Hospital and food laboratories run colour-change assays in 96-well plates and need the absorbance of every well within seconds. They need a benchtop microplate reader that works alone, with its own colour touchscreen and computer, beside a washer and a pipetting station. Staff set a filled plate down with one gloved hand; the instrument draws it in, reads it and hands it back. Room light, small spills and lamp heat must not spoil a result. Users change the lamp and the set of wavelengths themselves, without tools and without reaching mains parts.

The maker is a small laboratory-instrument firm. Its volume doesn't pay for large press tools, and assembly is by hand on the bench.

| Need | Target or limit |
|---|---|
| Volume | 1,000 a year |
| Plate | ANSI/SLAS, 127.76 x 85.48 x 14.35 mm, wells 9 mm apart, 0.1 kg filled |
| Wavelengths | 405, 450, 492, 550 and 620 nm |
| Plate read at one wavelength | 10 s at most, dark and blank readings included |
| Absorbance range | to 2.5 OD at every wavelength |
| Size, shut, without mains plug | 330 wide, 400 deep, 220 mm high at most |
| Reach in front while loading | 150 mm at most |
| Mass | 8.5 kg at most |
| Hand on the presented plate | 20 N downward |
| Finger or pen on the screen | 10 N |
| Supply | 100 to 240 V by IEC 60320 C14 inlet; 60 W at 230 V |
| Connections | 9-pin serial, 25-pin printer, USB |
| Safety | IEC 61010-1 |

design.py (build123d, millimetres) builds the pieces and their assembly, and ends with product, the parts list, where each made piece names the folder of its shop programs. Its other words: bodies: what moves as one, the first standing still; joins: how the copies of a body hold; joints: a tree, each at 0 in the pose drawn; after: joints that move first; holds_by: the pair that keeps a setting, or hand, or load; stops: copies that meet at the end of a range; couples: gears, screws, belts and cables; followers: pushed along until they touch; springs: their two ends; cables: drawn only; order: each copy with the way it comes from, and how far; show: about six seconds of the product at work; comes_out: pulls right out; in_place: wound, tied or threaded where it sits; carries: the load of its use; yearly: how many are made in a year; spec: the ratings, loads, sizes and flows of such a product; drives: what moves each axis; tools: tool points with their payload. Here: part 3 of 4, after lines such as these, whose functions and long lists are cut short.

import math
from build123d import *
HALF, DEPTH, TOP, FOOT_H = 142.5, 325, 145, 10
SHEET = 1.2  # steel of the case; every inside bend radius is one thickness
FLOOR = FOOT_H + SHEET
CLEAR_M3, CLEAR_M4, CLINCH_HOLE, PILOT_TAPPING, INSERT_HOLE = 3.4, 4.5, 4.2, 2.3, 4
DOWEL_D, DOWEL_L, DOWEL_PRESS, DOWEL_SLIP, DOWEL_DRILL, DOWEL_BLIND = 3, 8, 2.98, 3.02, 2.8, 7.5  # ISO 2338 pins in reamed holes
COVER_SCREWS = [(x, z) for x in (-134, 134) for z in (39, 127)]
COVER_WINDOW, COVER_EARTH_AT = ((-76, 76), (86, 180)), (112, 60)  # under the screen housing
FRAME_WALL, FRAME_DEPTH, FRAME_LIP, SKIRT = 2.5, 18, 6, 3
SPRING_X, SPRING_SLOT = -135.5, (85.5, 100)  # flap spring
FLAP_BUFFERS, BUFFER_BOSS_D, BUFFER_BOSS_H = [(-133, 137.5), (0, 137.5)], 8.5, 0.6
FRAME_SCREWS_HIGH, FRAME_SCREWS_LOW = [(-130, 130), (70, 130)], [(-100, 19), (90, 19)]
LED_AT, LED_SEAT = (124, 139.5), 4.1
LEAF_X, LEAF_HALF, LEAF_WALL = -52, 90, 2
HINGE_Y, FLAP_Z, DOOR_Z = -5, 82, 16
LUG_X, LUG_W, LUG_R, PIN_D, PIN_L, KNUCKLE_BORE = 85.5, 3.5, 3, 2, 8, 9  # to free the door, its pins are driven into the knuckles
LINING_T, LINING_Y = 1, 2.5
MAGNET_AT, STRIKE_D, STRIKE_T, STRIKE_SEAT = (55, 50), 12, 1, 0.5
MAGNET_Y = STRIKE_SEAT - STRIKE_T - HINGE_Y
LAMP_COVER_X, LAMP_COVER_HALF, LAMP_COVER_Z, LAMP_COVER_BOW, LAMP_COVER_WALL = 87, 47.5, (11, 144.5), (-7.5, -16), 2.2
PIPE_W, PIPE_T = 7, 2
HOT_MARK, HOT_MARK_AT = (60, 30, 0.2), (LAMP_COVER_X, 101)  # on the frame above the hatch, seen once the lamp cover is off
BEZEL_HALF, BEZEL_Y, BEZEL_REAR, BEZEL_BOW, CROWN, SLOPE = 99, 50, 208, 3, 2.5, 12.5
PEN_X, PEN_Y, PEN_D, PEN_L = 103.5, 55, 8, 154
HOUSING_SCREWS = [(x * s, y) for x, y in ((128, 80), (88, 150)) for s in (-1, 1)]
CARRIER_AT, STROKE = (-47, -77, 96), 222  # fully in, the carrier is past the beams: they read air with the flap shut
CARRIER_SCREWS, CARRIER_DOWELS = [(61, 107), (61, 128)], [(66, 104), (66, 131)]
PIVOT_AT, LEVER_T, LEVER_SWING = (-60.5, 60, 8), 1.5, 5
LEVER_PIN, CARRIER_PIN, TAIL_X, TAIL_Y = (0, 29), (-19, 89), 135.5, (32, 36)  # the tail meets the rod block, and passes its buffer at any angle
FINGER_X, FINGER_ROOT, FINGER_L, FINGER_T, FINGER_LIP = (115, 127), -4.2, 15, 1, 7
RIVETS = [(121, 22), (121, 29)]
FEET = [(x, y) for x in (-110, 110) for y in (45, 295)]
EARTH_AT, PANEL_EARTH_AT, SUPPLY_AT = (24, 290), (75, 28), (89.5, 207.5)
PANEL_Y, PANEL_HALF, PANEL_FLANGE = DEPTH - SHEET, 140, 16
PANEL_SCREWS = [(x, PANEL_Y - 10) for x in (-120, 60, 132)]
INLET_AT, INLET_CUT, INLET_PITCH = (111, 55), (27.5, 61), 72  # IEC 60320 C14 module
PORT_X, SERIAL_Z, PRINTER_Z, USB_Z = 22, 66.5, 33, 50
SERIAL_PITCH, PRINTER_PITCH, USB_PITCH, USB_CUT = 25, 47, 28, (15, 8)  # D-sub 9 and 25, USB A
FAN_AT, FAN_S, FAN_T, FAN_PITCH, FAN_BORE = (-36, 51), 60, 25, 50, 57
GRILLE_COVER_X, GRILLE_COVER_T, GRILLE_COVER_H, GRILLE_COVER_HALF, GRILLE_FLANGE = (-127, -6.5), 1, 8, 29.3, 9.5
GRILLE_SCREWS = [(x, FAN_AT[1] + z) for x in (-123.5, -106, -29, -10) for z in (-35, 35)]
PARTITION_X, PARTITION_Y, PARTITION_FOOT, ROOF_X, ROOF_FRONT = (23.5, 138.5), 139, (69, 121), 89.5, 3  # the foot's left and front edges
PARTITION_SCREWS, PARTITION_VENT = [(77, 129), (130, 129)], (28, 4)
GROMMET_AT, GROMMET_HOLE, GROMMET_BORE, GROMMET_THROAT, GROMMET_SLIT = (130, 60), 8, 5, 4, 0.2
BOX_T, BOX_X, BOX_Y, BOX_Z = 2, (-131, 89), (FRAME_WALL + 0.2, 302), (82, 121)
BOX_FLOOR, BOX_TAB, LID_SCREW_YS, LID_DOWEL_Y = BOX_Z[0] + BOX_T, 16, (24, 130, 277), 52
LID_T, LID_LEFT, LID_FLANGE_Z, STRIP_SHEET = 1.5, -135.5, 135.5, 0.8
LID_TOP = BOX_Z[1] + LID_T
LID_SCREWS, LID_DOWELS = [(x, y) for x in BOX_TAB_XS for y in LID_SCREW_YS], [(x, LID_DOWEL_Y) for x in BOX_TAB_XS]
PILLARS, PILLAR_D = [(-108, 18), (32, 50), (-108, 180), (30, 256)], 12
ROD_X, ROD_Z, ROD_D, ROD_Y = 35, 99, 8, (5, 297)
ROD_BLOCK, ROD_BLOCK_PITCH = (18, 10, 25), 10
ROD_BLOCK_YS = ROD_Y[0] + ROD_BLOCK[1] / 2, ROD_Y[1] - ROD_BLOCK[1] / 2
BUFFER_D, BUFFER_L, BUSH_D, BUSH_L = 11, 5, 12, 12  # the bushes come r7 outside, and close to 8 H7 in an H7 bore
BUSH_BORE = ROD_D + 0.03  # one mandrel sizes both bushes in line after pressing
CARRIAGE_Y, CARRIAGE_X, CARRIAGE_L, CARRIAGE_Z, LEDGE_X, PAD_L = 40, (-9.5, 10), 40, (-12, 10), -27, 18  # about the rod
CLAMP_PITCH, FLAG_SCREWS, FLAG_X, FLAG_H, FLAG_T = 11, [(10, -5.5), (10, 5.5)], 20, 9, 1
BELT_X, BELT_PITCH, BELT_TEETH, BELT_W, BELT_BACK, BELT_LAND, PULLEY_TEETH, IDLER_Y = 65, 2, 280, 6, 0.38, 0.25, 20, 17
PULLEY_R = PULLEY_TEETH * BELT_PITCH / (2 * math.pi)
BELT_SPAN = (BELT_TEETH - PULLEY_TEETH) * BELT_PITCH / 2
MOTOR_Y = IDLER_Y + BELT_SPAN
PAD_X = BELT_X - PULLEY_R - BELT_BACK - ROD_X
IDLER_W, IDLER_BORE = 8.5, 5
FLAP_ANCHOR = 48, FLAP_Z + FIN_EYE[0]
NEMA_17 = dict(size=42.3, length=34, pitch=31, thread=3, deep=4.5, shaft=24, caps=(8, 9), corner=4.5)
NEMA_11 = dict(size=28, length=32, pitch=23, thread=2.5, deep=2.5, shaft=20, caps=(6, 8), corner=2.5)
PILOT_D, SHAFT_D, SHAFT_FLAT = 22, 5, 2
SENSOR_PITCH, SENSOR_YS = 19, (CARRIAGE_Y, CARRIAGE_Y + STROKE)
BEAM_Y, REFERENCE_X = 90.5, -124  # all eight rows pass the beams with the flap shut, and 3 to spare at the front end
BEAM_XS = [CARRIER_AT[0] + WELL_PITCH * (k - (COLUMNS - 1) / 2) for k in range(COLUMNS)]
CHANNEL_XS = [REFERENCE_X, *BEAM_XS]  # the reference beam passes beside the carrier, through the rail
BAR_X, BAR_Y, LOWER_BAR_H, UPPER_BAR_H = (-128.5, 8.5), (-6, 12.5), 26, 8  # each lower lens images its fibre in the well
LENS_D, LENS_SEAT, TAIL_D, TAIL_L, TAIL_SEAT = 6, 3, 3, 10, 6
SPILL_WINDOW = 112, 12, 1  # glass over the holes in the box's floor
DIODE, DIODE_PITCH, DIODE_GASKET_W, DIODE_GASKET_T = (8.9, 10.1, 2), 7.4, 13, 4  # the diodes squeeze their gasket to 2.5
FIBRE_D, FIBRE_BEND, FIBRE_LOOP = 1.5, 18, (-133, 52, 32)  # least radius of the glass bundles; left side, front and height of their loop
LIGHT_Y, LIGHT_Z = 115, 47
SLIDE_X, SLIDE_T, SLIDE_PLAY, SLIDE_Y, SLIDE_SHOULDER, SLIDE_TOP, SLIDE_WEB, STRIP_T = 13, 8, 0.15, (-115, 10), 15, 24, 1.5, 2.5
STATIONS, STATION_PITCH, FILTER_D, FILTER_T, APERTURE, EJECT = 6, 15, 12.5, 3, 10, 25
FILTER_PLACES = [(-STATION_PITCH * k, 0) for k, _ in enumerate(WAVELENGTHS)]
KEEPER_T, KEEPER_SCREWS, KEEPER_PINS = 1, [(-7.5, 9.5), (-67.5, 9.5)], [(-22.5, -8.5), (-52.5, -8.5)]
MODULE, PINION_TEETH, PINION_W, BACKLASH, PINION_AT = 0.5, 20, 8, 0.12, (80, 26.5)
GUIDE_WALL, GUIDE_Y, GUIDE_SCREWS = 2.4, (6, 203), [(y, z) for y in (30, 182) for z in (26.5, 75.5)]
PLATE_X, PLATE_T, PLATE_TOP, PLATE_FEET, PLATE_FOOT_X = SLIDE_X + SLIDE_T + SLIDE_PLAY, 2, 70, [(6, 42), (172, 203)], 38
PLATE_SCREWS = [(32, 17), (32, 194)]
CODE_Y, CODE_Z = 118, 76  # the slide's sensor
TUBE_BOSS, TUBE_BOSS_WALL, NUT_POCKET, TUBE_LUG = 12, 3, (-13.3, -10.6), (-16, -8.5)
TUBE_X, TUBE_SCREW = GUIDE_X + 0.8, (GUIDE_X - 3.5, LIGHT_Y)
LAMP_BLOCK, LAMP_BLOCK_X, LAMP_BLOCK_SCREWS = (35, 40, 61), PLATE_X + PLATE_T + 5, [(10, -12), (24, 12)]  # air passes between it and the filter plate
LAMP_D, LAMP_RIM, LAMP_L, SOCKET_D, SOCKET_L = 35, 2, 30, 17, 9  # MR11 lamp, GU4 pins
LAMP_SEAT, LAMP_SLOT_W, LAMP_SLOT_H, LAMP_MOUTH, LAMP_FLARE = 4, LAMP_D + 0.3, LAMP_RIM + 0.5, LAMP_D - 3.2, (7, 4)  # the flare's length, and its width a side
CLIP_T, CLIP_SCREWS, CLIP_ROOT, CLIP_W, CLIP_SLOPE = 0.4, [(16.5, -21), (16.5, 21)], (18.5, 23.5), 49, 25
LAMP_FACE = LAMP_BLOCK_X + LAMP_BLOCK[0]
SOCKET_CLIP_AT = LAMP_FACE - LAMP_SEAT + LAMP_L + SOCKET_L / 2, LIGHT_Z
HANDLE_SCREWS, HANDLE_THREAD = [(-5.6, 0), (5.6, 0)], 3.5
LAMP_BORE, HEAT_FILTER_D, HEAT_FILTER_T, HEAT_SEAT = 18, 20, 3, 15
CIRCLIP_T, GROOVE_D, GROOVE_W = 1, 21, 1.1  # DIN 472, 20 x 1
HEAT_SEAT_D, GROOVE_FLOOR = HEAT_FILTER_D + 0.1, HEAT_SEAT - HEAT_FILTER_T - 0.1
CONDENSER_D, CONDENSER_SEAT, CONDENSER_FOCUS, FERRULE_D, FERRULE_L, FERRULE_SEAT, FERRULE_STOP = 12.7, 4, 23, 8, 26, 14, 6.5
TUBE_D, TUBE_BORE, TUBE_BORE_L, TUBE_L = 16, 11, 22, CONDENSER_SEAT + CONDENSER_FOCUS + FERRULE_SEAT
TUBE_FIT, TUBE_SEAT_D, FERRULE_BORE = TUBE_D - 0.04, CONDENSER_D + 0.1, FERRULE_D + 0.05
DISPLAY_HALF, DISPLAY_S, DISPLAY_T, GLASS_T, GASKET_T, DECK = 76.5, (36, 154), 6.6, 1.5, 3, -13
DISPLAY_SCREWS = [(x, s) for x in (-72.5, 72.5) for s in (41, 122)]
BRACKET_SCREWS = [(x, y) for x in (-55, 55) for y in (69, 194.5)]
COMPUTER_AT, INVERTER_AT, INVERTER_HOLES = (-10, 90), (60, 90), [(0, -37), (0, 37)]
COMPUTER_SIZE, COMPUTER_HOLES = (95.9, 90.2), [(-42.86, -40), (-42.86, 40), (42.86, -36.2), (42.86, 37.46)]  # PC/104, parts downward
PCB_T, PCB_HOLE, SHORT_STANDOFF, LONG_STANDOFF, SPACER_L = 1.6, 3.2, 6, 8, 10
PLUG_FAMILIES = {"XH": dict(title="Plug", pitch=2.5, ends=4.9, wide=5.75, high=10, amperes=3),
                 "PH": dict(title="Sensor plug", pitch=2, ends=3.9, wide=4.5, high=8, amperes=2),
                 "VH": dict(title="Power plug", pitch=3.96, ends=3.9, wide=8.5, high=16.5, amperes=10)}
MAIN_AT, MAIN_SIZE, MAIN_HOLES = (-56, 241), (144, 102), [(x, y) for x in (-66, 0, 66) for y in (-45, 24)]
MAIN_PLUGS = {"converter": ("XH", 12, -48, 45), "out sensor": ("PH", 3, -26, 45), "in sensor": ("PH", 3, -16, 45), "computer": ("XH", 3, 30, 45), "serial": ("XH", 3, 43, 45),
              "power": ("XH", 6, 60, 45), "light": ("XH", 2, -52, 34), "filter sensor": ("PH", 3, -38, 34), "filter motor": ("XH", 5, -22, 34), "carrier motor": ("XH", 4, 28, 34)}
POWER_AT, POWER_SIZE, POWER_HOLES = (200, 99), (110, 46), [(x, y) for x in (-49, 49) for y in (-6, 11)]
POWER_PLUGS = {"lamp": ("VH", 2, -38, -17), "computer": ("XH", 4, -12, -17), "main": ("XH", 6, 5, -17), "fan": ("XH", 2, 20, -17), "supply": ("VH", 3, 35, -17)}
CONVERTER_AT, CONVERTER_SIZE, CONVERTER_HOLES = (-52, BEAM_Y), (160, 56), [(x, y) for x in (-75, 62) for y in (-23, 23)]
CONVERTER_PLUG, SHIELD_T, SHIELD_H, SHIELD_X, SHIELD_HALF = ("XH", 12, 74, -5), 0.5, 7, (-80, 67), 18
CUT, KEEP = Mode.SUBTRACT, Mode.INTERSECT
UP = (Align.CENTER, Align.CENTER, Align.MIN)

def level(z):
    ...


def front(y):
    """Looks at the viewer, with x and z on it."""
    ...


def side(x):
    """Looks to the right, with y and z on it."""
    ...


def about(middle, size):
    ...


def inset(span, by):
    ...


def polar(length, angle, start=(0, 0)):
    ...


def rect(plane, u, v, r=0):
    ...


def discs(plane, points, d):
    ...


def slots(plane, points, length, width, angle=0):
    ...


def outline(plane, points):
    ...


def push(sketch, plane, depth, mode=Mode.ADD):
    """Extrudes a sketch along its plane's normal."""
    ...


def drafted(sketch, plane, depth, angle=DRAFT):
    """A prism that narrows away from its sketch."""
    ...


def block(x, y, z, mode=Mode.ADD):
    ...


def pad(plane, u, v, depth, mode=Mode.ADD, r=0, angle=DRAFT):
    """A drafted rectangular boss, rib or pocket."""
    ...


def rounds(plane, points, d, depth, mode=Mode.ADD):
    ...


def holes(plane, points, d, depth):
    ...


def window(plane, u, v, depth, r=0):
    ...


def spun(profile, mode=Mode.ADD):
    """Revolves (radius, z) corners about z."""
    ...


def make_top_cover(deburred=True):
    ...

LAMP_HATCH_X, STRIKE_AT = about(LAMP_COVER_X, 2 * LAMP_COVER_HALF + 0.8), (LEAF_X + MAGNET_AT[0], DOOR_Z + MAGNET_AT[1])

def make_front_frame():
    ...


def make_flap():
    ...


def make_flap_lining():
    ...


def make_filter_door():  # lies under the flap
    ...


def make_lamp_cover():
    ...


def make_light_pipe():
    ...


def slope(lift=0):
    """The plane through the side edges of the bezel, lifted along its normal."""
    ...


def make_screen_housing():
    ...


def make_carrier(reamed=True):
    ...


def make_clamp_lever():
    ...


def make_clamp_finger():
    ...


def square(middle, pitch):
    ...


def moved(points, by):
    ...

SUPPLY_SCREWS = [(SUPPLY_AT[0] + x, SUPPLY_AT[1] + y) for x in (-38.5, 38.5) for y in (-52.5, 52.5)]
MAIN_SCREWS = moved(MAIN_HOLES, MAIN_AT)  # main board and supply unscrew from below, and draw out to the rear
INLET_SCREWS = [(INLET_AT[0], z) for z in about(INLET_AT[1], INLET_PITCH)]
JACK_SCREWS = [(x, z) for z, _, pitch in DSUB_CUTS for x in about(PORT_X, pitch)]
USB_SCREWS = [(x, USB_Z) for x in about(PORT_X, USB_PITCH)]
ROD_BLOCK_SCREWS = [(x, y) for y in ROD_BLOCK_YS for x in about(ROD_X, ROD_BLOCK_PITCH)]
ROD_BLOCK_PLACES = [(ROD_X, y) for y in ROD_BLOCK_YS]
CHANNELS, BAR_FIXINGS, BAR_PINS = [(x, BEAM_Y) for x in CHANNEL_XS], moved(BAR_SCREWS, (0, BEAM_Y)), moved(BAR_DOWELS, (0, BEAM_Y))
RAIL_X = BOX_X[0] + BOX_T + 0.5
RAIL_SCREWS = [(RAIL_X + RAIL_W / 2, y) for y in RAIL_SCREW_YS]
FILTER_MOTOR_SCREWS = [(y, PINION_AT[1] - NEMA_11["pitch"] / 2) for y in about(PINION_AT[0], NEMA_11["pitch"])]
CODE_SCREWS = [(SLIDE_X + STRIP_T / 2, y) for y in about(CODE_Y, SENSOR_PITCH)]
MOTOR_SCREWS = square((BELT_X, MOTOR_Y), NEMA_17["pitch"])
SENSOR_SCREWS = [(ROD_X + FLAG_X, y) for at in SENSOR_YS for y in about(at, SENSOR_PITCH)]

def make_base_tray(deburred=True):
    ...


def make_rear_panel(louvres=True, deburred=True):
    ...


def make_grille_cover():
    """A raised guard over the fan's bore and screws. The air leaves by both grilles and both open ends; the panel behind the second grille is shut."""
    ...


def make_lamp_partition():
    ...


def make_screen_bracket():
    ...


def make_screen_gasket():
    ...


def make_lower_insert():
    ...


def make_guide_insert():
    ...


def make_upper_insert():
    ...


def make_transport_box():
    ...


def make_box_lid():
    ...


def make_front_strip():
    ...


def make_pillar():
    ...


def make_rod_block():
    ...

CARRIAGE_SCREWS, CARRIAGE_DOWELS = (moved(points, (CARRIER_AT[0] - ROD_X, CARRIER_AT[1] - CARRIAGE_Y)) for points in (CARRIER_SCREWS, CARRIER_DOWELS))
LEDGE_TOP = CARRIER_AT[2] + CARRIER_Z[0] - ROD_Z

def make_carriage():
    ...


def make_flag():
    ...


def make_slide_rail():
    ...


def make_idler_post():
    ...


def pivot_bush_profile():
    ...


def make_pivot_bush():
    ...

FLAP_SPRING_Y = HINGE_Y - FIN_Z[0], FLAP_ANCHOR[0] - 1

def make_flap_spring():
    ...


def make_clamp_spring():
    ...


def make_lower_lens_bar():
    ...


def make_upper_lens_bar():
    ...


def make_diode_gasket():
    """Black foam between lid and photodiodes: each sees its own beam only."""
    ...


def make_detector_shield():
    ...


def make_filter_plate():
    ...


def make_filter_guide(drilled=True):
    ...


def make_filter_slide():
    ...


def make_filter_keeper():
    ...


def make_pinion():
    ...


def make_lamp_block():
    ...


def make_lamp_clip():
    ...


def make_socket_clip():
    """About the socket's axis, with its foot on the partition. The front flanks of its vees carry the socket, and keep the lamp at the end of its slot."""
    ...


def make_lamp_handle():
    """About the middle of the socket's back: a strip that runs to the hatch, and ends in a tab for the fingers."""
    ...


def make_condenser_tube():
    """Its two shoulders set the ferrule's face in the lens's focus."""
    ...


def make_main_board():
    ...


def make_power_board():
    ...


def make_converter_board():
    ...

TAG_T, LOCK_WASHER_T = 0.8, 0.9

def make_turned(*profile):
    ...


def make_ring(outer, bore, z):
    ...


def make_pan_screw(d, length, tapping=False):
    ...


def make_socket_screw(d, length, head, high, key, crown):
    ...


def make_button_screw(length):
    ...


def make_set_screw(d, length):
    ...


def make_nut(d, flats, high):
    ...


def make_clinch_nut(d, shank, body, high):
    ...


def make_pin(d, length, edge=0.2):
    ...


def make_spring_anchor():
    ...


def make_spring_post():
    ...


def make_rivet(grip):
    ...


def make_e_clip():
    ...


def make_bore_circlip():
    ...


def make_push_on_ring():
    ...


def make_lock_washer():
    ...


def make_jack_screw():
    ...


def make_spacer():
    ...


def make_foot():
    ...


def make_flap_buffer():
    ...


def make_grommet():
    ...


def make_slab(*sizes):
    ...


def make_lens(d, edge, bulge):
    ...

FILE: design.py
def make_lamp():
    r = LAMP_D / 2
    with BuildPart() as lamp:
        with BuildSketch(Plane.XZ):
            with BuildLine():
                Polyline((14, 0), (r, 0), (r, LAMP_RIM), (r - 2, LAMP_RIM))
                ThreePointArc((r - 2, LAMP_RIM), (12.3, 12), (6.5, 20))
                Polyline((6.5, 20), (5.5, LAMP_L), (0, LAMP_L), (0, 6), (3, 7), (3, 18.5))
                ThreePointArc((3, 18.5), (10.3, 11), (14, 0))
            make_face()
        revolve(axis=Axis.Z)
        rounds(level(LAMP_L), [(-2, 0), (2, 0)], 1, 6)
    return lamp.part


def make_lamp_socket():
    with BuildPart() as socket:
        Cylinder(SOCKET_D / 2, SOCKET_L, align=UP)
        holes(level(0), [(-2, 0), (2, 0)], 1, 7)
        holes(level(SOCKET_L), HANDLE_SCREWS, 2.5, -HANDLE_THREAD)
    return socket.part


def make_led():
    with BuildPart() as led:
        spun([(0, 0), (1.9, 0), (1.9, 1), (1.5, 1), (1.5, 3.7), (1.1, 4.7), (0, 5.2)])
        rounds(level(0), [(-1.25, 0), (1.25, 0)], 0.5, -4)
    return led.part


def motor_section(size, corner, z):
    with BuildPart() as section:
        block(about(0, size), about(0, size), z)
        chamfer(section.edges().filter_by(Axis.Z), corner)
    return section.part


def make_motor_case(size, length, pitch, thread, deep, caps, corner, **_):
    with BuildPart() as case:
        add(motor_section(size, corner, (-caps[0], 0)))
        add(motor_section(size, corner, (-length, caps[1] - length)))
        rounds(level(0), [(0, 0)], PILOT_D, 2)
        holes(level(2), [(0, 0)], SHAFT_D + 0.2, -caps[0] - 1)
        holes(level(0), square((0, 0), pitch), thread, -deep)
    return case.part


def make_motor_stator(size, length, caps, corner, **_):
    return motor_section(size, corner + 1, (caps[1] - length, -caps[0]))


def make_motor_shaft(shaft, caps, **_):
    with BuildPart() as rotor:
        spun([(0, 1.2 - caps[0]), (SHAFT_D / 2, 1.2 - caps[0]), (SHAFT_D / 2, shaft - 0.3), (SHAFT_D / 2 - 0.3, shaft), (0, shaft)])
        block((-5, 5), (SHAFT_FLAT, 5), (2.5, shaft), CUT)
    return rotor.part


def toothed_wheel(z):
    """The flanges and GT2 teeth of a pulley whose belt runs at z."""
    r = PULLEY_R - BELT_LAND
    with BuildPart() as wheel:
        with BuildSketch(level(z - 3.5)):
            Circle(r)
            with PolarLocations(r, PULLEY_TEETH):
                SlotOverall(1.6, 1.3, mode=CUT)
        extrude(amount=7)
        for way in (-1, 1):
            rounds(level(z + way * 3.5), [(0, 0)], 16, way * 0.75)
    return wheel.part


def make_pulley():
    with BuildPart() as pulley:
        add(toothed_wheel(11.5))
        Cylinder(8, 7.5, align=UP)
        holes(level(0), [(0, 0)], SHAFT_D, 16)
        for plane in (front(0), side(0)):
            holes(plane, [(0, 3.5)], 3, -9)
    return pulley.part


def make_idler_wheel():
    with BuildPart() as wheel:
        add(toothed_wheel(0))
        holes(level(-5), [(0, 0)], 7.3, 10)
    return wheel.part


def belt_point(s, h):
    """The point s along the pitch line, from the idler up the left run, and h outside it."""
    turn = math.pi * PULLEY_R
    for centre, way in ((0, 1), (BELT_SPAN, -1)):
        if s < BELT_SPAN:
            return -way * (PULLEY_R + h), centre + way * s
        if s < BELT_SPAN + turn or way < 0:
            return polar(way * (PULLEY_R + h), 180 - math.degrees((s - BELT_SPAN) / PULLEY_R), (0, BELT_SPAN - centre))
        s -= BELT_SPAN + turn


def make_belt():
    tooth = (-0.6, 0), (-0.35, 0.65), (0.35, 0.65), (0.6, 0)
    inside = [belt_point(k * BELT_PITCH + u, -BELT_LAND - h) for k in range(1, BELT_TEETH + 1) for u, h in tooth]
    plane, back = level(-BELT_W / 2), 2 * (PULLEY_R + BELT_BACK)
    with BuildPart() as belt:
        loop = slots(plane, [(0, BELT_SPAN / 2)], BELT_SPAN + back, back, 90).face().outer_wire()
        push(Face(loop, [Wire.make_polygon([(x, y, -BELT_W / 2) for x, y in inside])]), plane, BELT_W)
    return belt.part


def make_belt_clamp():
    with BuildPart() as clamp:
        block((0, 3), about(0, 12), about(0, CLAMP_PITCH + 7))
        holes(side(0), [(0, z) for z in about(0, CLAMP_PITCH)], CLEAR_M3, 3)
        for y in range(-5, 6, BELT_PITCH):
            block((0, 0.7), about(y, 1.3), about(0, BELT_W + 0.6), CUT)
    return clamp.part


def make_sensor():
    with BuildPart() as sensor:
        push(rect(level(0), about(0, 8), about(0, SENSOR_PITCH + 7), 3), level(0), 2.5)
        block(about(0, 12.6), about(0, 6.4), (-11, 5))
        block(about(0, 3.4), about(0, 7), (-11, -2), CUT)
        holes(level(0), [(0, y) for y in about(0, SENSOR_PITCH)], 3.2, 2.5)
    return sensor.part


def make_fan_frame():
    with BuildPart() as frame:
        for z in (0, FAN_T - 4):
            push(rect(level(z), about(0, FAN_S), about(0, FAN_S), 4), level(0), 4)
        Cylinder(FAN_S / 2 - 0.2, FAN_T, align=UP)
        holes(level(0), [(0, 0)], FAN_BORE, FAN_T)
        holes(level(0), square((0, 0), FAN_PITCH), 4.3, FAN_T)
        spun([(0, 0), (14.5, 0), (14.5, 3), (4, 3), (4, 16), (0, 16)])
        with PolarLocations(21.5, 3, 30):
            Box(15.5, 3.5, 3, align=UP)
    return frame.part


def make_fan_rotor():
    with BuildPart() as rotor:
        spun([(4.05, 3.5), (14.5, 3.5), (14.5, FAN_T - 2), (13, FAN_T - 0.5), (0, FAN_T - 0.5), (0, 16.1), (4.05, 16.1)])
        with PolarLocations(19.5, 7):
            with Locations((0, 0, FAN_T / 2 + 1.5)):
                Box(14, 20, 1, rotation=(52, 0, 0))
    return rotor.part


def make_supply():
    with BuildPart() as supply:
        block(about(0, 97), (-64.5, 47.5), (0, 30))
        block(about(0, 97), (47.5, 64.5), (0, 6))
        block(about(0, 68), (49, 63), (6, 18))
        for k in range(-3, 4):  # screw terminals
            block(about(9.5 * k, 8), (51, 63), (14, 18), CUT)
        push(slots(level(30), [(8 * i, y) for i in range(-5, 6) for y in (-44, -9, 26)], 28, 3, 90), level(0), -1, CUT)
        holes(level(0), moved(SUPPLY_SCREWS, [-v for v in SUPPLY_AT]), 3, 3)  # a screw may enter by 2 at most
    return supply.part


def make_inlet():
    """Origin on the panel, z outward, y up."""
    # Rocker, fuse drawer and tabs are drawn as one with the body
    with BuildPart() as inlet:
        push(rect(level(0), about(0, 30), about(0, 65), 3), level(0), 3)
        with BuildSketch():  # pointed ears
            Polygon((0, INLET_PITCH / 2 + 5.5), (-14, 31), (-14, -31), (0, -INLET_PITCH / 2 - 5.5), (14, -31), (14, 31), align=None)
            fillet([v for v in vertices() if abs(v.X) < 1], 4)
        extrude(amount=3)
        block(about(0, INLET_CUT[0] - 0.4), about(0, INLET_CUT[1] - 0.4), (-30, 0))
        holes(level(0), [(0, y) for y in about(0, INLET_PITCH)], CLEAR_M3, 3)
        push(outline(level(3), C14), level(0), -17, CUT)
        for x, y in ((-7, -17), (7, -17), (0, -21)):
            block(about(x, 2), about(y, 4), (-14, -1))
        window(level(3), about(0, 22), (-8, 8), -1.5)
        push(outline(side(-9.5), [(-6.5, 1.5), (6.5, 1.5), (6.5, 6), (0, 3.8), (-6.5, 3.4)]), side(0), 19)  # rocker
        block(about(0, 23), (12, 29), (3, 4))  # fuse drawer
        window(level(4), about(0, 12), (12, 14.5), -2)
    return inlet.part


C14 = [(-12, -11), (12, -11), (12, -22), (7, -27), (-7, -27), (-12, -22)]


def make_mains_plug():
    with BuildPart() as plug:
        push(outline(level(-13), C14), level(0), 17)
        for x, y in ((-7, -17), (7, -17), (0, -21)):
            block(about(x, 1.96), about(y, 4), (-14, 0), CUT)
        pad(level(4), about(0, 27), (-29, -9), 26, r=4, angle=5)
        add(drafted(discs(level(30), [(0, -19)], 12), level(0), 16, 6))
    return plug.part


def make_d_socket(pitch):
    """Origin on the inside of the panel, z outward."""
    half = pitch / 2 - 4.2
    with BuildPart() as socket:
        push(rect(level(0), about(0, pitch + 6), about(0, 12.5), 1), level(0), -4.5)
        block(about(0, pitch - 6), about(0, 10), (-11, 0))
        with BuildSketch():
            Trapezoid(2 * half, 8, 80, rotation=180)
            fillet(vertices(), 2)
        extrude(amount=6)
        count = round((pitch - 11.2) / 2.77)
        holes(level(6), [(2.77 * (k - (n - 1) / 2), y) for n, y in ((count, 1.4), (count - 1, -1.4)) for k in range(n)], 1.1, -4)
        holes(level(0), [(x, 0) for x in about(0, pitch)], 3, -4.5)
    return socket.part


def make_usb_socket():
    with BuildPart() as socket:
        push(slots(level(0), [(0, 0)], USB_PITCH + 9, 11), level(0), -7)
        block(about(0, 18), about(0, 10), (-24, 0))
        window(level(0), about(0, 12.5), about(0, 5.1), -9)
        block(about(0, 11), (0.3, 2.1), (-9, -0.5))
        holes(level(0), [(x, 0) for x in about(0, USB_PITCH)], 3, -7)
    return socket.part


def make_earth_tag():
    with BuildPart() as tag:
        rounds(level(0), [(0, 0)], 8, TAG_T)
        block((0, 9), about(0, 4), (0, TAG_T))
        block((8, 16), about(0, 4), (0, 4))
        holes(level(0), [(0, 0)], 4.3, TAG_T)
    return tag.part


def make_plug(family, pins):
    """A keyed header with its plug in it."""
    size = PLUG_FAMILIES[family]
    long, wide, rim = size["pitch"] * (pins - 1) + size["ends"], size["wide"], 0.7 * size["high"]
    with BuildPart() as plug:
        block(about(0, long), about(0, wide), (0, rim))
        block(about(0, long - 1.6), about(0, wide - 1.6), (rim, size["high"]))
        window(level(rim), about(0, long - 4), (-wide / 2, 0.7 - wide / 2), -4)
    return plug.part


def make_display():
    with BuildPart() as display:
        block((-DISPLAY_HALF, DISPLAY_HALF), DISPLAY_S, (0, DISPLAY_T))
        holes(level(0), DISPLAY_SCREWS, 3, 5.5)
    return display.part


def make_touch_panel():
    with BuildPart() as panel:
        block(inset((-DISPLAY_HALF, DISPLAY_HALF), 2), inset(DISPLAY_S, 0.5), (0, GLASS_T))
    return panel.part


def make_computer():
    """A PC/104 board, with its parts below."""
    with BuildPart() as computer:
        block(*(about(0, size) for size in COMPUTER_SIZE), (-PCB_T, 0))
        for x, y, high in (((-18, 12), (-16, 14), 7), ((-40, -24), (-22, 16), 3), ((-30, 34), (-40, -33), 6), ((-30, 34), (20, 27), 6), ((38, 45), (-26, 26), 6)):
            block(x, y, (-PCB_T - high, -PCB_T))
        holes(level(0), COMPUTER_HOLES, PCB_HOLE, -PCB_T)
    return computer.part


def make_inverter():
    with BuildPart() as inverter:
        block(about(0, 18), about(0, 82), (-PCB_T, 0))
        for y in ((-30, -25), (-12, 14), (25, 30)):
            block(about(0, 13), y, (-PCB_T - 5, -PCB_T))
        holes(level(0), INVERTER_HOLES, PCB_HOLE, -PCB_T)
    return inverter.part

def make_pen():
    r = PEN_D / 2
    return make_turned((0, 0), (r - 0.8, 0), (r, 0.8), (r, PEN_L - 18), (2.4, PEN_L - 6), (0.6, PEN_L), (0, PEN_L))


# Where the copies lie

PX, NX, PY, NY, PZ, NZ = (1, 0, 0), (-1, 0, 0), (0, 1, 0), (0, -1, 0), (0, 0, 1), (0, 0, -1)


def on(plane, points, way=1):
    """Places on a plane, with z along its normal or against it."""
    return [Location(plane) * Pos(*p) * Rot(0 if way > 0 else 180, 0, 0) for p in points]


def deck(lift=0):
    """The screen bracket's sloping face, in the product."""
    return Plane(Pos(0, 0, TOP) * Location(slope(DECK + lift)))


CARRIER = Pos(*CARRIER_AT)
LEVER = CARRIER * Pos(*PIVOT_AT)
SPRING_POST = CARRIER * Pos(*CARRIER_PIN, PIVOT_AT[2])
CARRIAGE = Pos(ROD_X, CARRIAGE_Y, ROD_Z)
FLAP = Pos(LEAF_X, HINGE_Y, FLAP_Z) * Rot(90, 0, 0)
DOOR = Pos(LEAF_X, HINGE_Y, DOOR_Z)
SLIDE = Pos(SLIDE_X, LIGHT_Y, LIGHT_Z)
CARRIER_MOTOR = Pos(BELT_X, MOTOR_Y, BOX_Z[0])
PULLEY = Pos(BELT_X, MOTOR_Y, ROD_Z - 11.5)
FILTER_MOTOR = Location(Plane((PLATE_X + PLATE_T, *PINION_AT), PY, NX))
LAMP = on(side(LAMP_FACE - LAMP_SEAT), [(LIGHT_Y, LIGHT_Z)])[0]
HANDLE = LAMP * Pos(0, 0, LAMP_L + SOCKET_L)
TUBE = on(side(TUBE_X), [(LIGHT_Y, LIGHT_Z)], -1)[0]
FAN = on(front(PANEL_Y - SHEET), [FAN_AT])[0]
INLET = Location(Plane((INLET_AT[0], PANEL_Y, INLET_AT[1]), NX, PY))
SERIAL, PRINTER, USB = (Location(Plane((PORT_X, PANEL_Y - SHEET, z), NX, PY)) for z in (SERIAL_Z, PRINTER_Z, USB_Z))
MAIN = Pos(*MAIN_AT, FLOOR + SPACER_L)
POWER = on(side(BOX_X[1] - BOX_T + LONG_STANDOFF), [POWER_AT])[0]
CONVERTER = Pos(*CONVERTER_AT, BOX_Z[1] + SHORT_STANDOFF)
TAIL_Z = BOX_Z[0] - LOWER_BAR_H + TAIL_SEAT
SCREEN_FIXINGS = moved(COMPUTER_HOLES, COMPUTER_AT) + moved(INVERTER_HOLES, INVERTER_AT)
EARTHS = [Pos(*EARTH_AT, FLOOR), Location(Plane((PANEL_EARTH_AT[0], PANEL_Y - SHEET, PANEL_EARTH_AT[1]), PZ, NY)),
          Location(Plane((*COVER_EARTH_AT, TOP - SHEET), NY, NZ))]
FERRULE_END = TUBE_X - CONDENSER_SEAT - CONDENSER_FOCUS - FERRULE_L
CONVERTER_SOCKET = CONVERTER * Pos(*CONVERTER_PLUG[2:], PCB_T) * Rot(0, 0, 90)


def plug_name(family, pins):
    return f"{PLUG_FAMILIES[family]['title']} {pins}-way"


PLUGS = {plug_name(*plug[:2]): plug[:2] for plug in sorted((*MAIN_PLUGS.values(), *POWER_PLUGS.values()))}

# Small standard parts by their use
USES = {
    "Screw M3x6": {
        "panel": on(level(FOOT_H), PANEL_SCREWS, -1),
        "plate": on(level(FOOT_H), PLATE_SCREWS, -1),
        "partition": on(level(FOOT_H), PARTITION_SCREWS, -1),
        "usb": on(front(PANEL_Y), USB_SCREWS, -1),
        "main": [MAIN * Pos(x, y, PCB_T) for x, y in MAIN_HOLES],
        "spacers": on(level(FOOT_H), MAIN_SCREWS, -1),
        "code": on(level(CODE_Z + 2.5), CODE_SCREWS),
        "clip": on(side(LAMP_FACE + CLIP_T), moved(CLIP_SCREWS, (LIGHT_Y, LIGHT_Z))),
        "motor": on(level(BOX_FLOOR), MOTOR_SCREWS),
        "sensors": on(level(LID_TOP + 2.5), SENSOR_SCREWS),
        "converter": [CONVERTER * Pos(x, y, PCB_T + SHIELD_T) for x, y in CONVERTER_HOLES],
        "lid": on(level(LID_TOP), LID_SCREWS),
        "power": [POWER * Pos(x, y, PCB_T) for x, y in POWER_HOLES],
        "frame": on(front(0), FRAME_SCREWS_HIGH + FRAME_SCREWS_LOW),
        "display": on(deck(-SHEET), DISPLAY_SCREWS, -1),
        "computer": on(deck(-SHORT_STANDOFF - PCB_T), SCREEN_FIXINGS, -1),
        "bracket": on(level(TOP - SHEET), BRACKET_SCREWS, -1),
        "housing": on(level(TOP - SHEET), HOUSING_SCREWS, -1),
        "cover": on(front(DEPTH), COVER_SCREWS, -1),
        "flag": [CARRIAGE * Pos(x, y, CARRIAGE_Z[1] + FLAG_T) for x, y in FLAG_SCREWS],
    },
    "Screw M3x3": {"supply": on(level(FOOT_H), SUPPLY_SCREWS, -1), "socket clip": on(front(PARTITION_Y - CLIP_T), [SOCKET_CLIP_AT])},
    "Screw M3x8": {
        "inlet": on(front(PANEL_Y + 3), INLET_SCREWS, -1),
        "rod": on(level(BOX_Z[0]), ROD_BLOCK_SCREWS, -1),
        "lower bar": on(level(BOX_FLOOR), BAR_FIXINGS),
        "upper bar": on(level(LID_TOP), BAR_FIXINGS),
        "carrier": [CARRIER * Pos(*p) for p in CARRIER_SCREWS],
    },
    "Button screw M4x8": {
        "pillar tops": on(level(BOX_FLOOR), PILLARS),
        "pillar feet": on(level(FOOT_H), PILLARS, -1),
        "lamp": on(level(FOOT_H), moved(LAMP_BLOCK_SCREWS, (LAMP_BLOCK_X, LIGHT_Y)), -1),
        "idler": on(level(BOX_Z[0]), [(BELT_X, IDLER_Y)], -1),
        "feet": on(level(FOOT_H - 2.8), FEET, -1),
    },
    "Nut M4": {"fan": on(front(PANEL_Y - SHEET - 4), square(FAN_AT, FAN_PITCH)), "earth": [place * Pos(0, 0, TAG_T + LOCK_WASHER_T) for place in EARTHS]},
    "Tapping screw 2.9x9.5": {"rail": on(level(BOX_Z[0]), RAIL_SCREWS, -1), "guide": on(side(PLATE_X + PLATE_T), GUIDE_SCREWS)},
    "Clinch nut M3": {
        "Base tray-1": on(front(FRAME_WALL + SHEET), FRAME_SCREWS_LOW, -1),
        "Rear panel-1": on(level(FLOOR + SHEET), PANEL_SCREWS) + on(front(PANEL_Y - SHEET), COVER_SCREWS + INLET_SCREWS),
        "Filter plate-1": on(level(FLOOR + PLATE_T), PLATE_SCREWS) + on(level(CODE_Z - PLATE_T), CODE_SCREWS, -1),
        "Transport box-1": on(level(BOX_Z[1] - BOX_T), LID_SCREWS, -1),
        "Box lid-1": on(level(BOX_Z[1]), SENSOR_SCREWS, -1) + on(front(FRAME_WALL + LID_T), FRAME_SCREWS_HIGH, -1),
        "Screen bracket-1": on(level(TOP + SHEET), BRACKET_SCREWS),
        "Lamp partition-1": on(level(FLOOR + SHEET), PARTITION_SCREWS) + on(front(PARTITION_Y + SHEET), [SOCKET_CLIP_AT], -1),
    },
    "Dowel": {
        "Lower lens bar-1": on(level(BOX_FLOOR), BAR_PINS, -1),
        "Upper lens bar-1": on(level(LID_TOP), BAR_PINS, -1),
        "Transport box-1": on(level(LID_TOP + 1.5), LID_DOWELS, -1),
        **{f"Rod block-{k}": on(level(BOX_Z[0]), [place]) for k, place in enumerate(ROD_BLOCK_PLACES, 1)},
        "Carriage-1": [CARRIAGE * Pos(x, y, LEDGE_TOP - DOWEL_L / 2) for x, y in CARRIAGE_DOWELS],
    },
    "Standoff M3x8": {"Transport box-1": on(side(BOX_X[1] - BOX_T), moved(POWER_HOLES, POWER_AT))},
    "Standoff M3x6": {"Box lid-1": on(level(BOX_Z[1]), moved(CONVERTER_HOLES, CONVERTER_AT)), "Screen bracket-1": on(deck(), SCREEN_FIXINGS, -1)},
    "Lens": {"Lower lens bar-1": on(level(BOX_Z[0] - LENS_SEAT), CHANNELS), "Upper lens bar-1": on(level(BOX_Z[1] - UPPER_BAR_H + LENS_SEAT), CHANNELS, -1)},
    "Set screw M3x5": {"rod": on(level(ROD_Z + ROD_D / 2 + 5), ROD_BLOCK_PLACES),
                       "pulley": [PULLEY * on(plane, [(0, 3.5)], -1)[0] for plane in (front(SHAFT_FLAT + 5), side(-SHAFT_D / 2 - 5))],
                       "ferrule": on(level(LIGHT_Z + FERRULE_D / 2 + 5), [(TUBE_X - TUBE_L + FERRULE_SEAT / 2, LIGHT_Y)])},
    **{name: {board: [place * Pos(*plug[2:], PCB_T) for plug in plugs.values() if plug[:2] == kind]
              for board, place, plugs in (("Main board-1", MAIN, MAIN_PLUGS), ("Power board-1", POWER, POWER_PLUGS))} for name, kind in PLUGS.items()},
}
USES[plug_name(*CONVERTER_PLUG[:2])]["Converter board-1"] = [CONVERTER_SOCKET]


def spread(name, piece):
    return [place * piece for places in USES[name].values() for place in places]


def copies(name, *uses):
    """The names of a small part's copies that have these uses."""
    every = [use for use, places in USES[name].items() for _ in places]
    return [f"{name}-{k}" for k, use in enumerate(every, 1) if use in uses]


def each(name, count):
    return [f"{name}-{k + 1}" for k in range(count)]


def many(places, piece):
    return [place * piece for place in places]


if __name__ == "__main__":
    assembly = Compound(children=[
        make_base_tray(),  # Base tray-1
        make_rear_panel(),  # Rear panel-1
        make_grille_cover(),  # Grille cover-1
        make_top_cover(),  # Top cover-1
        make_front_frame(),  # Front frame-1
        Pos(0, 0, TOP) * make_screen_housing(),  # Screen housing-1
        Pos(LAMP_COVER_X, 0, 0) * make_lamp_cover(),  # Lamp cover-1
        Pos(LAMP_COVER_X, 0, LED_AT[1] - PIPE_T / 2) * make_light_pipe(),  # Light pipe-1
        on(front(FRAME_WALL + 1), [LED_AT])[0] * make_led(),  # Power LED-1
        FLAP * make_flap(),  # Flap-1
        FLAP * Location(front(LINING_Y)) * make_flap_lining(),  # Flap lining-1
        on(front(FLAP_SPRING_Y[0]), [(SPRING_X, FLAP_ANCHOR[1])], -1)[0] * make_flap_spring(),  # Flap spring-1
        *many(on(front(0), FLAP_BUFFERS), make_flap_buffer()),  # Flap buffer
        DOOR * make_filter_door(),  # Filter door-1
        DOOR * on(front(MAGNET_Y), [MAGNET_AT])[0] * make_pin(6, 3),  # Door magnet-1
        on(front(STRIKE_SEAT), [STRIKE_AT])[0] * make_pin(STRIKE_D, STRIKE_T),  # Door strike-1
        on(front(0), [HOT_MARK_AT])[0] * make_slab(*HOT_MARK),  # Hot mark-1
        *many(on(level(FOOT_H), FEET), make_foot()),  # Foot
        Pos(0, 0, TOP) * make_screen_bracket(),  # Screen bracket-1
        Location(deck()) * make_display(),  # Display-1
        Location(deck(DISPLAY_T)) * make_touch_panel(),  # Touch panel-1
        Location(deck(DISPLAY_T + GLASS_T)) * make_screen_gasket(),  # Screen gasket-1
        on(deck(-SHORT_STANDOFF), [COMPUTER_AT])[0] * make_computer(),  # Computer-1
        on(deck(-SHORT_STANDOFF), [INVERTER_AT])[0] * make_inverter(),  # Backlight inverter-1
        on(deck(-DECK), [(PEN_X, PEN_Y - BEZEL_Y + 0.5)])[0] * Rot(-90, 0, 0) * make_pen(),  # Touch pen-1
        make_transport_box(),  # Transport box-1
        Pos(CARRIER_AT[0], BEAM_Y, BOX_FLOOR) * make_slab(*SPILL_WINDOW),  # Spill window-1
        make_box_lid(),  # Box lid-1
        Location(front(FRAME_WALL)) * make_front_strip(),  # Front strip-1
        *many(on(level(FLOOR), PILLARS), make_pillar()),  # Pillar
        *many(on(level(BOX_FLOOR), ROD_BLOCK_PLACES), make_rod_block()),  # Rod block
        on(front(ROD_Y[1]), [(ROD_X, ROD_Z)])[0] * make_pin(ROD_D, ROD_Y[1] - ROD_Y[0]),  # Guide rod-1
        *many([on(front(y + way * ROD_BLOCK[1] / 2), [(ROD_X, ROD_Z)], -way)[0] for y, way in zip(ROD_BLOCK_YS, (1, -1))], make_ring(BUFFER_D, ROD_D - 0.2, (0, BUFFER_L))),  # Rod buffer
        Pos(RAIL_X, 0, BOX_FLOOR) * make_slide_rail(),  # Slide rail-1
        CARRIAGE * make_carriage(),  # Carriage-1
        *many([CARRIAGE * on(front(way * CARRIAGE_L / 2), [(0, 0)], way)[0] for way in (-1, 1)], make_ring(BUSH_D, BUSH_BORE, (0, BUSH_L))),  # Carriage bush
        CARRIAGE * Pos(0, 0, CARRIAGE_Z[1]) * make_flag(),  # Flag-1
        CARRIAGE * Pos(PAD_X + BELT_BACK + BELT_LAND, 0, 0) * make_belt_clamp(),  # Belt clamp-1
        CARRIER * make_carrier(),  # Carrier-1
        LEVER * make_clamp_lever(),  # Clamp lever-1
        LEVER * Pos(0, 0, LEVER_T) * make_clamp_finger(),  # Clamp finger-1
        LEVER * make_pivot_bush(),  # Pivot bush-1
        LEVER * Pos(LEVER_PIN[0] + 1.5, LEVER_PIN[1], 5) * Rot(0, 90, 0) * make_clamp_spring(),  # Clamp spring-1
        *many([LEVER * Pos(*LEVER_PIN, -1.5), on(side(BOX_X[0] + BOX_T), [FLAP_ANCHOR], -1)[0]], make_spring_anchor()),  # Spring anchor
        SPRING_POST * make_spring_post(),  # Spring post-1
        CARRIER_MOTOR * make_motor_case(**NEMA_17),  # Carrier motor-1
        CARRIER_MOTOR * make_motor_stator(**NEMA_17),  # Carrier motor stator-1
        CARRIER_MOTOR * make_motor_shaft(**NEMA_17),  # Carrier motor shaft-1
        PULLEY * make_pulley(),  # Pulley-1
        Pos(BELT_X, IDLER_Y, BOX_FLOOR) * make_idler_post(),  # Idler post-1
        Pos(BELT_X, IDLER_Y, ROD_Z) * make_idler_wheel(),  # Idler wheel-1
        Pos(BELT_X, IDLER_Y, ROD_Z) * make_ring(7.2, IDLER_BORE, about(0, IDLER_W)),  # Idler inner rings-1
        Pos(BELT_X, IDLER_Y, ROD_Z + IDLER_W / 2 + 0.12) * make_e_clip(),  # Idler clip-1
        Pos(BELT_X, IDLER_Y, ROD_Z) * make_belt(),  # Belt-1
        *many(on(level(LID_TOP), [(ROD_X + FLAG_X, y) for y in SENSOR_YS]) + on(level(CODE_Z), [(CODE_SCREWS[0][0], CODE_Y)]), make_sensor()),  # Slotted sensor
        Pos(0, BEAM_Y, BOX_Z[0]) * make_lower_lens_bar(),  # Lower lens bar-1
        Pos(0, BEAM_Y, BOX_Z[1]) * make_upper_lens_bar(),  # Upper lens bar-1
        *spread("Lens", make_lens(LENS_D, 1.5, 0.96)),  # Lens
        *many(on(level(TAIL_Z), CHANNELS, -1), make_pin(TAIL_D, TAIL_L)),  # Fibre tail
        on(side(FERRULE_END), [(LIGHT_Y, LIGHT_Z)])[0] * make_pin(FERRULE_D, FERRULE_L),  # Fibre ferrule-1
        CONVERTER * make_converter_board(),  # Converter board-1
        *many(on(level(CONVERTER.position.Z), CHANNELS, -1), make_slab(*DIODE)),  # Photodiode
        Pos(0, BEAM_Y, LID_TOP) * make_diode_gasket(),  # Diode gasket-1
        CONVERTER * Pos(0, 0, PCB_T) * make_detector_shield(),  # Detector shield-1
        make_filter_plate(),  # Filter plate-1
        make_filter_guide(),  # Filter guide-1
        FILTER_MOTOR * make_motor_case(**NEMA_11),  # Filter motor-1
        FILTER_MOTOR * make_motor_stator(**NEMA_11),  # Filter motor stator-1
        FILTER_MOTOR * make_motor_shaft(**NEMA_11),  # Filter motor shaft-1
        FILTER_MOTOR * Pos(0, 0, 2.5) * make_pinion(),  # Pinion-1
        FILTER_MOTOR * Pos(0, 0, 2.5 + PINION_W) * make_push_on_ring(),  # Pinion ring-1
        SLIDE * make_filter_slide(),  # Filter slide-1
        *many([SLIDE * p for p in on(side(SLIDE_WEB), FILTER_PLACES)], make_pin(FILTER_D, FILTER_T)),  # Interference filter
        SLIDE * Location(side(SLIDE_WEB + FILTER_T)) * make_filter_keeper(),  # Filter keeper-1
        Pos(LAMP_BLOCK_X, LIGHT_Y, FLOOR) * make_lamp_block(),  # Lamp block-1
        TUBE * make_condenser_tube(),  # Condenser tube-1
        TUBE * Pos(0, 0, CONDENSER_SEAT) * Rot(180, 0, 0) * make_lens(CONDENSER_D, 1.8, 1.7),  # Condenser lens-1
        LAMP * Pos(0, 0, LAMP_SEAT - HEAT_SEAT) * make_pin(HEAT_FILTER_D, HEAT_FILTER_T),  # Heat filter-1
        LAMP * Pos(0, 0, LAMP_SEAT - GROOVE_FLOOR + GROOVE_W - CIRCLIP_T) * make_bore_circlip(),  # Heat filter circlip-1
        LAMP * make_lamp(),  # Lamp-1
        LAMP * Pos(0, 0, LAMP_L) * make_lamp_socket(),  # Lamp socket-1
        HANDLE * make_lamp_handle(),  # Lamp handle-1
        LAMP * Pos(0, 0, LAMP_SEAT) * make_lamp_clip(),  # Lamp clip-1
        make_lamp_partition(),  # Lamp partition-1
        Pos(SOCKET_CLIP_AT[0], LIGHT_Y, LIGHT_Z) * make_socket_clip(),  # Socket clip-1
        on(front(PARTITION_Y), [GROMMET_AT], -1)[0] * make_grommet(),  # Grommet-1
        Pos(*SUPPLY_AT, FLOOR) * make_supply(),  # Power supply-1
        MAIN * make_main_board(),  # Main board-1
        *many(on(level(FLOOR), MAIN_SCREWS), make_spacer()),  # Board spacer
        POWER * make_power_board(),  # Power board-1
        FAN * make_fan_frame(),  # Fan frame-1
        FAN * make_fan_rotor(),  # Fan rotor-1
        INLET * make_inlet(),  # Mains inlet-1
        INLET * make_mains_plug(),  # Mains plug-1
        SERIAL * make_d_socket(SERIAL_PITCH),  # Serial socket-1
        PRINTER * make_d_socket(PRINTER_PITCH),  # Printer socket-1
        USB * make_usb_socket(),  # USB socket-1
        *many([place * Pos(0, 0, -SHEET) for place in EARTHS], make_turned((0, 0), (2, 0), (2, 9.5), (1.55, 10), (0, 10))),  # Earth stud
        *many(EARTHS, make_earth_tag()),  # Earth tag
        *many([place * Pos(0, 0, TAG_T) for place in EARTHS], make_lock_washer()),  # Lock washer
        Pos(0, 0, FLOOR) * make_lower_insert(),  # Lower insert-1
        make_guide_insert(),  # Guide insert-1
        Pos(0, 0, LID_TOP) * make_upper_insert(),  # Upper insert-1
        *spread("Plug 2-way", make_plug("XH", 2)),  # Plug 2-way
        *spread("Plug 3-way", make_plug("XH", 3)),  # Plug 3-way
        *spread("Plug 4-way", make_plug("XH", 4)),  # Plug 4-way
        *spread("Plug 5-way", make_plug("XH", 5)),  # Plug 5-way
        *spread("Plug 6-way", make_plug("XH", 6)),  # Plug 6-way
        *spread("Plug 12-way", make_plug("XH", 12)),  # Plug 12-way
        *spread("Sensor plug 3-way", make_plug("PH", 3)),  # Sensor plug 3-way
        *spread("Power plug 2-way", make_plug("VH", 2)),  # Power plug 2-way
        *spread("Power plug 3-way", make_plug("VH", 3)),  # Power plug 3-way
        *spread("Screw M3x6", make_pan_screw(3, 6)),  # Screw M3x6
        *spread("Screw M3x8", make_pan_screw(3, 8)),  # Screw M3x8
        LEVER * Pos(0, 0, pivot_bush_profile()[-1][1]) * make_pan_screw(3, 10),  # Screw M3x10-1
        *spread("Screw M3x3", make_pan_screw(3, 3)),  # Screw M3x3
        *many(on(side(PLATE_X), FILTER_MOTOR_SCREWS, -1) + [HANDLE * Pos(x, y, SHEET) for x, y in HANDLE_SCREWS], make_pan_screw(2.5, 4)),  # Screw M2.5x4
        *spread("Button screw M4x8", make_button_screw(8)),  # Button screw M4x8
        *many(on(front(PANEL_Y), square(FAN_AT, FAN_PITCH), -1), make_button_screw(10)),  # Button screw M4x10
        *many([CARRIAGE * p for p in on(side(PAD_X + BELT_BACK + BELT_LAND + 3), [(0, z) for z in about(0, CLAMP_PITCH)])], make_socket_screw(3, 8, 5.5, 3, 2.5, (5, 2.7))),  # Cap screw M3x8
        *many(on(front(PANEL_Y + GRILLE_COVER_T), GRILLE_SCREWS, -1), make_pan_screw(2.9, 6.5, True)),  # Tapping screw 2.9x6.5
        *spread("Tapping screw 2.9x9.5", make_pan_screw(2.9, 9.5, True)),  # Tapping screw 2.9x9.5
        *many([SLIDE * p for p in on(side(SLIDE_WEB + FILTER_T + KEEPER_T), KEEPER_SCREWS)], make_pan_screw(2.2, 5, True)),  # Tapping screw 2.2x5
        *many(on(front(BEAM_Y - TAIL_D / 2 - 4), [(x, TAIL_Z - TAIL_SEAT / 2) for x in CHANNEL_XS]), make_set_screw(2.5, 4)),  # Set screw M2.5x4
        *spread("Set screw M3x5", make_set_screw(3, 5)),  # Set screw M3x5
        on(level(LIGHT_Z - TUBE_FIT / 2 - 8), [TUBE_SCREW], -1)[0] * make_set_screw(3, 8),  # Set screw M3x8-1
        Pos(*TUBE_SCREW, LIGHT_Z + NUT_POCKET[0] + 0.1) * make_nut(3, 5.5, 2.4),  # Nut M3-1
        *many(on(front(PANEL_Y), JACK_SCREWS, -1), make_jack_screw()),  # Jack screw
        *spread("Nut M4", make_nut(4, 7, 3.2)),  # Nut M4
        *spread("Clinch nut M3", make_clinch_nut(3, CLINCH_HOLE, 6.3, 1.5)),  # Clinch nut M3
        *many(on(level(FLOOR), FEET), make_clinch_nut(4, 5.4, 7.9, 2)),  # Clinch nut M4
        *spread("Standoff M3x6", make_ring(CLINCH_HOLE, 3, (0, SHORT_STANDOFF))),  # Standoff M3x6
        *spread("Standoff M3x8", make_ring(CLINCH_HOLE, 3, (0, LONG_STANDOFF))),  # Standoff M3x8
        *many([*on(level(TOP), HOUSING_SCREWS, -1), LEVER, SPRING_POST], make_ring(INSERT_HOLE, 3, (-4, 0))),  # Brass insert
        *many([on(side(LEAF_X + s * (LUG_X + LUG_W)), [(HINGE_Y, DOOR_Z)], -s)[0] for s in (-1, 1)], make_pin(PIN_D, PIN_L)),  # Hinge pin
        on(side(LEAF_X - LUG_X - LUG_W), [(HINGE_Y, FLAP_Z)])[0] * make_pin(PIN_D, 2 * (LUG_X + LUG_W)),  # Flap rod-1
        *spread("Dowel", make_pin(DOWEL_D, DOWEL_L, 0.3)),  # Dowel
        *many([LEVER * Pos(x, y, LEVER_T + FINGER_T) for x, y in RIVETS], make_rivet(LEVER_T + FINGER_T)),  # Rivet
    ])


# Cables

def cable(d, finish, *corners, radius=None):
    """A fixed cable along straight runs; unless their radius is given, its bends are a little over three diameters."""
    points = [Vector(p) for p in corners]
    ways = [(b - a).normalized() for a, b in zip(points, points[1:])]
    through = [(points[0], ways[0])]
    for corner, before, after in zip(points[1:], ways, ways[1:]):
        back = (radius or 3.3 * d) * math.tan(math.radians(before.get_angle(after)) / 2)
        through += [(corner - before * back, before), (corner + after * back, after)]
    through.append((points[-1], ways[-1]))
    return {"d": d, "finish": finish, "through": [["case", [round(v, 2) for v in p], [round(v, 3) for v in way]] for p, way in through]}


def pair(d, apart, *corners):
    """A red and a black wire side by side."""
    return [cable(d, colour, *[Vector(p) + Vector(apart) * way for p in corners]) for colour, way in (("red plastic", 0.5), (BLACK, -0.5))]


def plug_top(board, plug, along=0):
    family, _, x, y = plug
    return (board * Pos(x + along, y, PCB_T + PLUG_FAMILIES[family]["high"])).position


def main_plug(name, z):
    """Down from z into a plug of the main board."""
    top = plug_top(MAIN, MAIN_PLUGS[name])
    return (top.X, top.Y, z), top


def behind_box(name, y, z):
    """Across behind the transport at y and z, down beside the fan, and forward into a plug of the main board."""
    above, top = main_plug(name, 58)
    return (top.X, y, z), (top.X, y, above[2]), above, top


def power_plug(name, x, pin=0):
    """Out of a plug of the power board, to x."""
    top = plug_top(POWER, POWER_PLUGS[name], pin)
    return top, (x, top.Y, top.Z)


def sensor_lead(y, z, lane, down):
    """Out of the left side of a sensor on the lid, back at z to the lane behind the transport, and down it."""
    x = ROD_X + FLAG_X - 6.3
    return (x, y, LID_TOP + 3), (x - 10.2, y, LID_TOP + 3), *([(x - 10.2, y + 40, z)] if z > LID_TOP + 3 else []), (x - 10.2, lane, z), (x - 10.2, lane, down)


def under_screen(x, s, down=PCB_T + SHORT_STANDOFF + 6):
    return deck(-down).from_local_coords((x, s))


def up_to_computer(lane, socket_x):
    """Up behind the transport, through the open channel, and once round to a socket of the computer: 400 mm pay out when the top is lifted off."""
    socket, step, z = under_screen(socket_x, 113.5), 4.5 * lane, 131
    return (LANE_XS[lane], LANE_Y, z), (LANE_XS[lane], 126 + step, z), (step - 72, 126 + step, z), (step - 72, 181.5 - step, z), (socket_x, 181.5 - step, z), socket

def terminal(k, y):
    """Out of a screw terminal of the supply, to y."""
    return (SUPPLY_AT[0] + 9.5 * k, SUPPLY_AT[1] + 51, FLOOR + 16), (SUPPLY_AT[0] + 9.5 * k, y, FLOOR + 16)


def fibre(k):
    """From the common ferrule round the loop, where the twelve lie four wide and three high, and up into tail k."""
    gap = FIBRE_D + 0.1
    lane, layer = gap * (k // 3), gap * (2 - k % 3)
    x, y, z = FIBRE_LOOP[0] - lane, FIBRE_LOOP[1] - lane, FIBRE_LOOP[2] - layer
    start = LIGHT_Y + lane - 1.5 * gap, LIGHT_Z + gap - layer
    return (FERRULE_END, *start), (x, *start), (x, y, z), (BEAM_XS[k], y, z), (BEAM_XS[k], BEAM_Y, z), (BEAM_XS[k], BEAM_Y, TAIL_Z - TAIL_L)


def reference_fibre():
    """It loops round the rear, and comes forward under the others."""
    x, y, z, low = REFERENCE_X + 2 * FIBRE_BEND + 1, LIGHT_Y + 2 * FIBRE_BEND + 4, LIGHT_Z + 2 * FIBRE_D + 0.2, FIBRE_LOOP[2]
    return (FERRULE_END, LIGHT_Y, z), (x, LIGHT_Y, z), (x, y, z), (REFERENCE_X, y, low), (REFERENCE_X, BEAM_Y, low), (REFERENCE_X, BEAM_Y, TAIL_Z - TAIL_L)


def lamp_lead(way):
    """Through the grommet, and in a loop of 220 mm that lets lamp and socket come out of the hatch together."""
    (x, z), socket = GROMMET_AT, LAMP.position.X + LAMP_L + SOCKET_L
    top, out = power_plug("lamp", x)
    corners = top, out, (x, top.Y, z), (x, PARTITION_Y - 12, z), (x, 35, LIGHT_Z), (socket + 14, 35, LIGHT_Z), (socket + 14, LIGHT_Y, LIGHT_Z), (socket, LIGHT_Y, LIGHT_Z)
    return [Vector(p) + Vector(0.95 * (0 < k < len(corners) - 1), 1, 1.2) * way for k, p in enumerate(corners)]


LANE_XS, LANE_Y = (24, 19, 14, 9), BOX_Y[1] + 4.5  # where the computer's leads rise
RIBBON_AT = plug_top(CONVERTER, CONVERTER_PLUG)
INLET_BACK, SOCKET_BACK = PANEL_Y - 30, PANEL_Y - SHEET - 11
CORD = [((INLET_AT[0], PANEL_Y + 46, INLET_AT[1] - 19), PY), ((55, 440, 12), (-1, 0, -0.2)), ((-40, 405, 3.5), (-1, -0.5, 0)), ((-140, 372, 3.5), NX),
        ((-214, 401, 3.5), (-0.7, 0.7, 0)), ((-260, 465, 3.5), (-0.5, 0.87, 0)), ((-299, 552, 8), (-0.38, 0.92, 0.1)), ((-324, 621, 20), (-0.2, 0.95, 0.25)),
        ((-316, 655, 29), (0.7, 0.7, -0.1)), ((-292, 660, 3.5), (0.4, 0, -0.9))]


def put(names, way=PZ, travel=40, **more):
    return {"put": [names] if isinstance(names, str) else names, "from": list(way), "travel": travel, **more}


def group(name, *steps):
    return {"group": name, "steps": list(steps)}


def pressed(name):
    """Joins for small parts that are listed by the piece that they sit in."""
    return [(copy, host) for host in USES[name] for copy in copies(name, host)]


def plugs_on(board):
    return [copy for name in PLUGS for copy in copies(name, board)]


def made(folder, material, finish, **more):
    return {"folder": folder, "material": material, "finish": finish, **more}


def unit(name, material, finish, grams, **more):
    return {"bought": name, "material": material, "finish": finish, "grams": grams, **more}


def tapped(d, points, start, end):
    """Female threads along z."""
    return [{"male": False, "d": d, "pitch": {2.5: 0.45, 3: 0.5, 4: 0.7}[d], "from": [*p, start], "to": [*p, end]} for p in points]


def motor(name, title, sizes, grams):
    threads = tapped(sizes["thread"], square((0, 0), sizes["pitch"]), 0, -sizes["deep"])
    return {name: unit(title, "die-cast aluminium", "aluminium", grams[0], threads=threads),
            f"{name} stator": unit(title, "laminated steel", "black paint", grams[1]),
            f"{name} shaft": unit(title, "stainless steel 303", "ground steel", grams[2])}


CREAM, BLACK, BLACK_ANODISED = "#e2dec4 plastic", "black plastic", "black anodised aluminium"
FAN_NAME, IDLER_NAME = "brushless fan motor with impeller and frame, 60 x 25, 24 V 2 W, 38 m3/h", "timing belt idler GT2, 20 teeth, 6 mm belt, two ball bearings, bore 5"
DISPLAY_NAME, FIBRE_NAME = "colour LCD 6.4 inch, 640 x 480, live area 129.6 x 97.4, with resistive touch panel", "glass fibre light guide with 13 tails and steel ferrules"
NORMAL = list(deck().z_dir)
UNDER = [-v for v in NORMAL]
M3, M3_LONG, M4 = "Screw M3x6", "Screw M3x8", "Button screw M4x8"
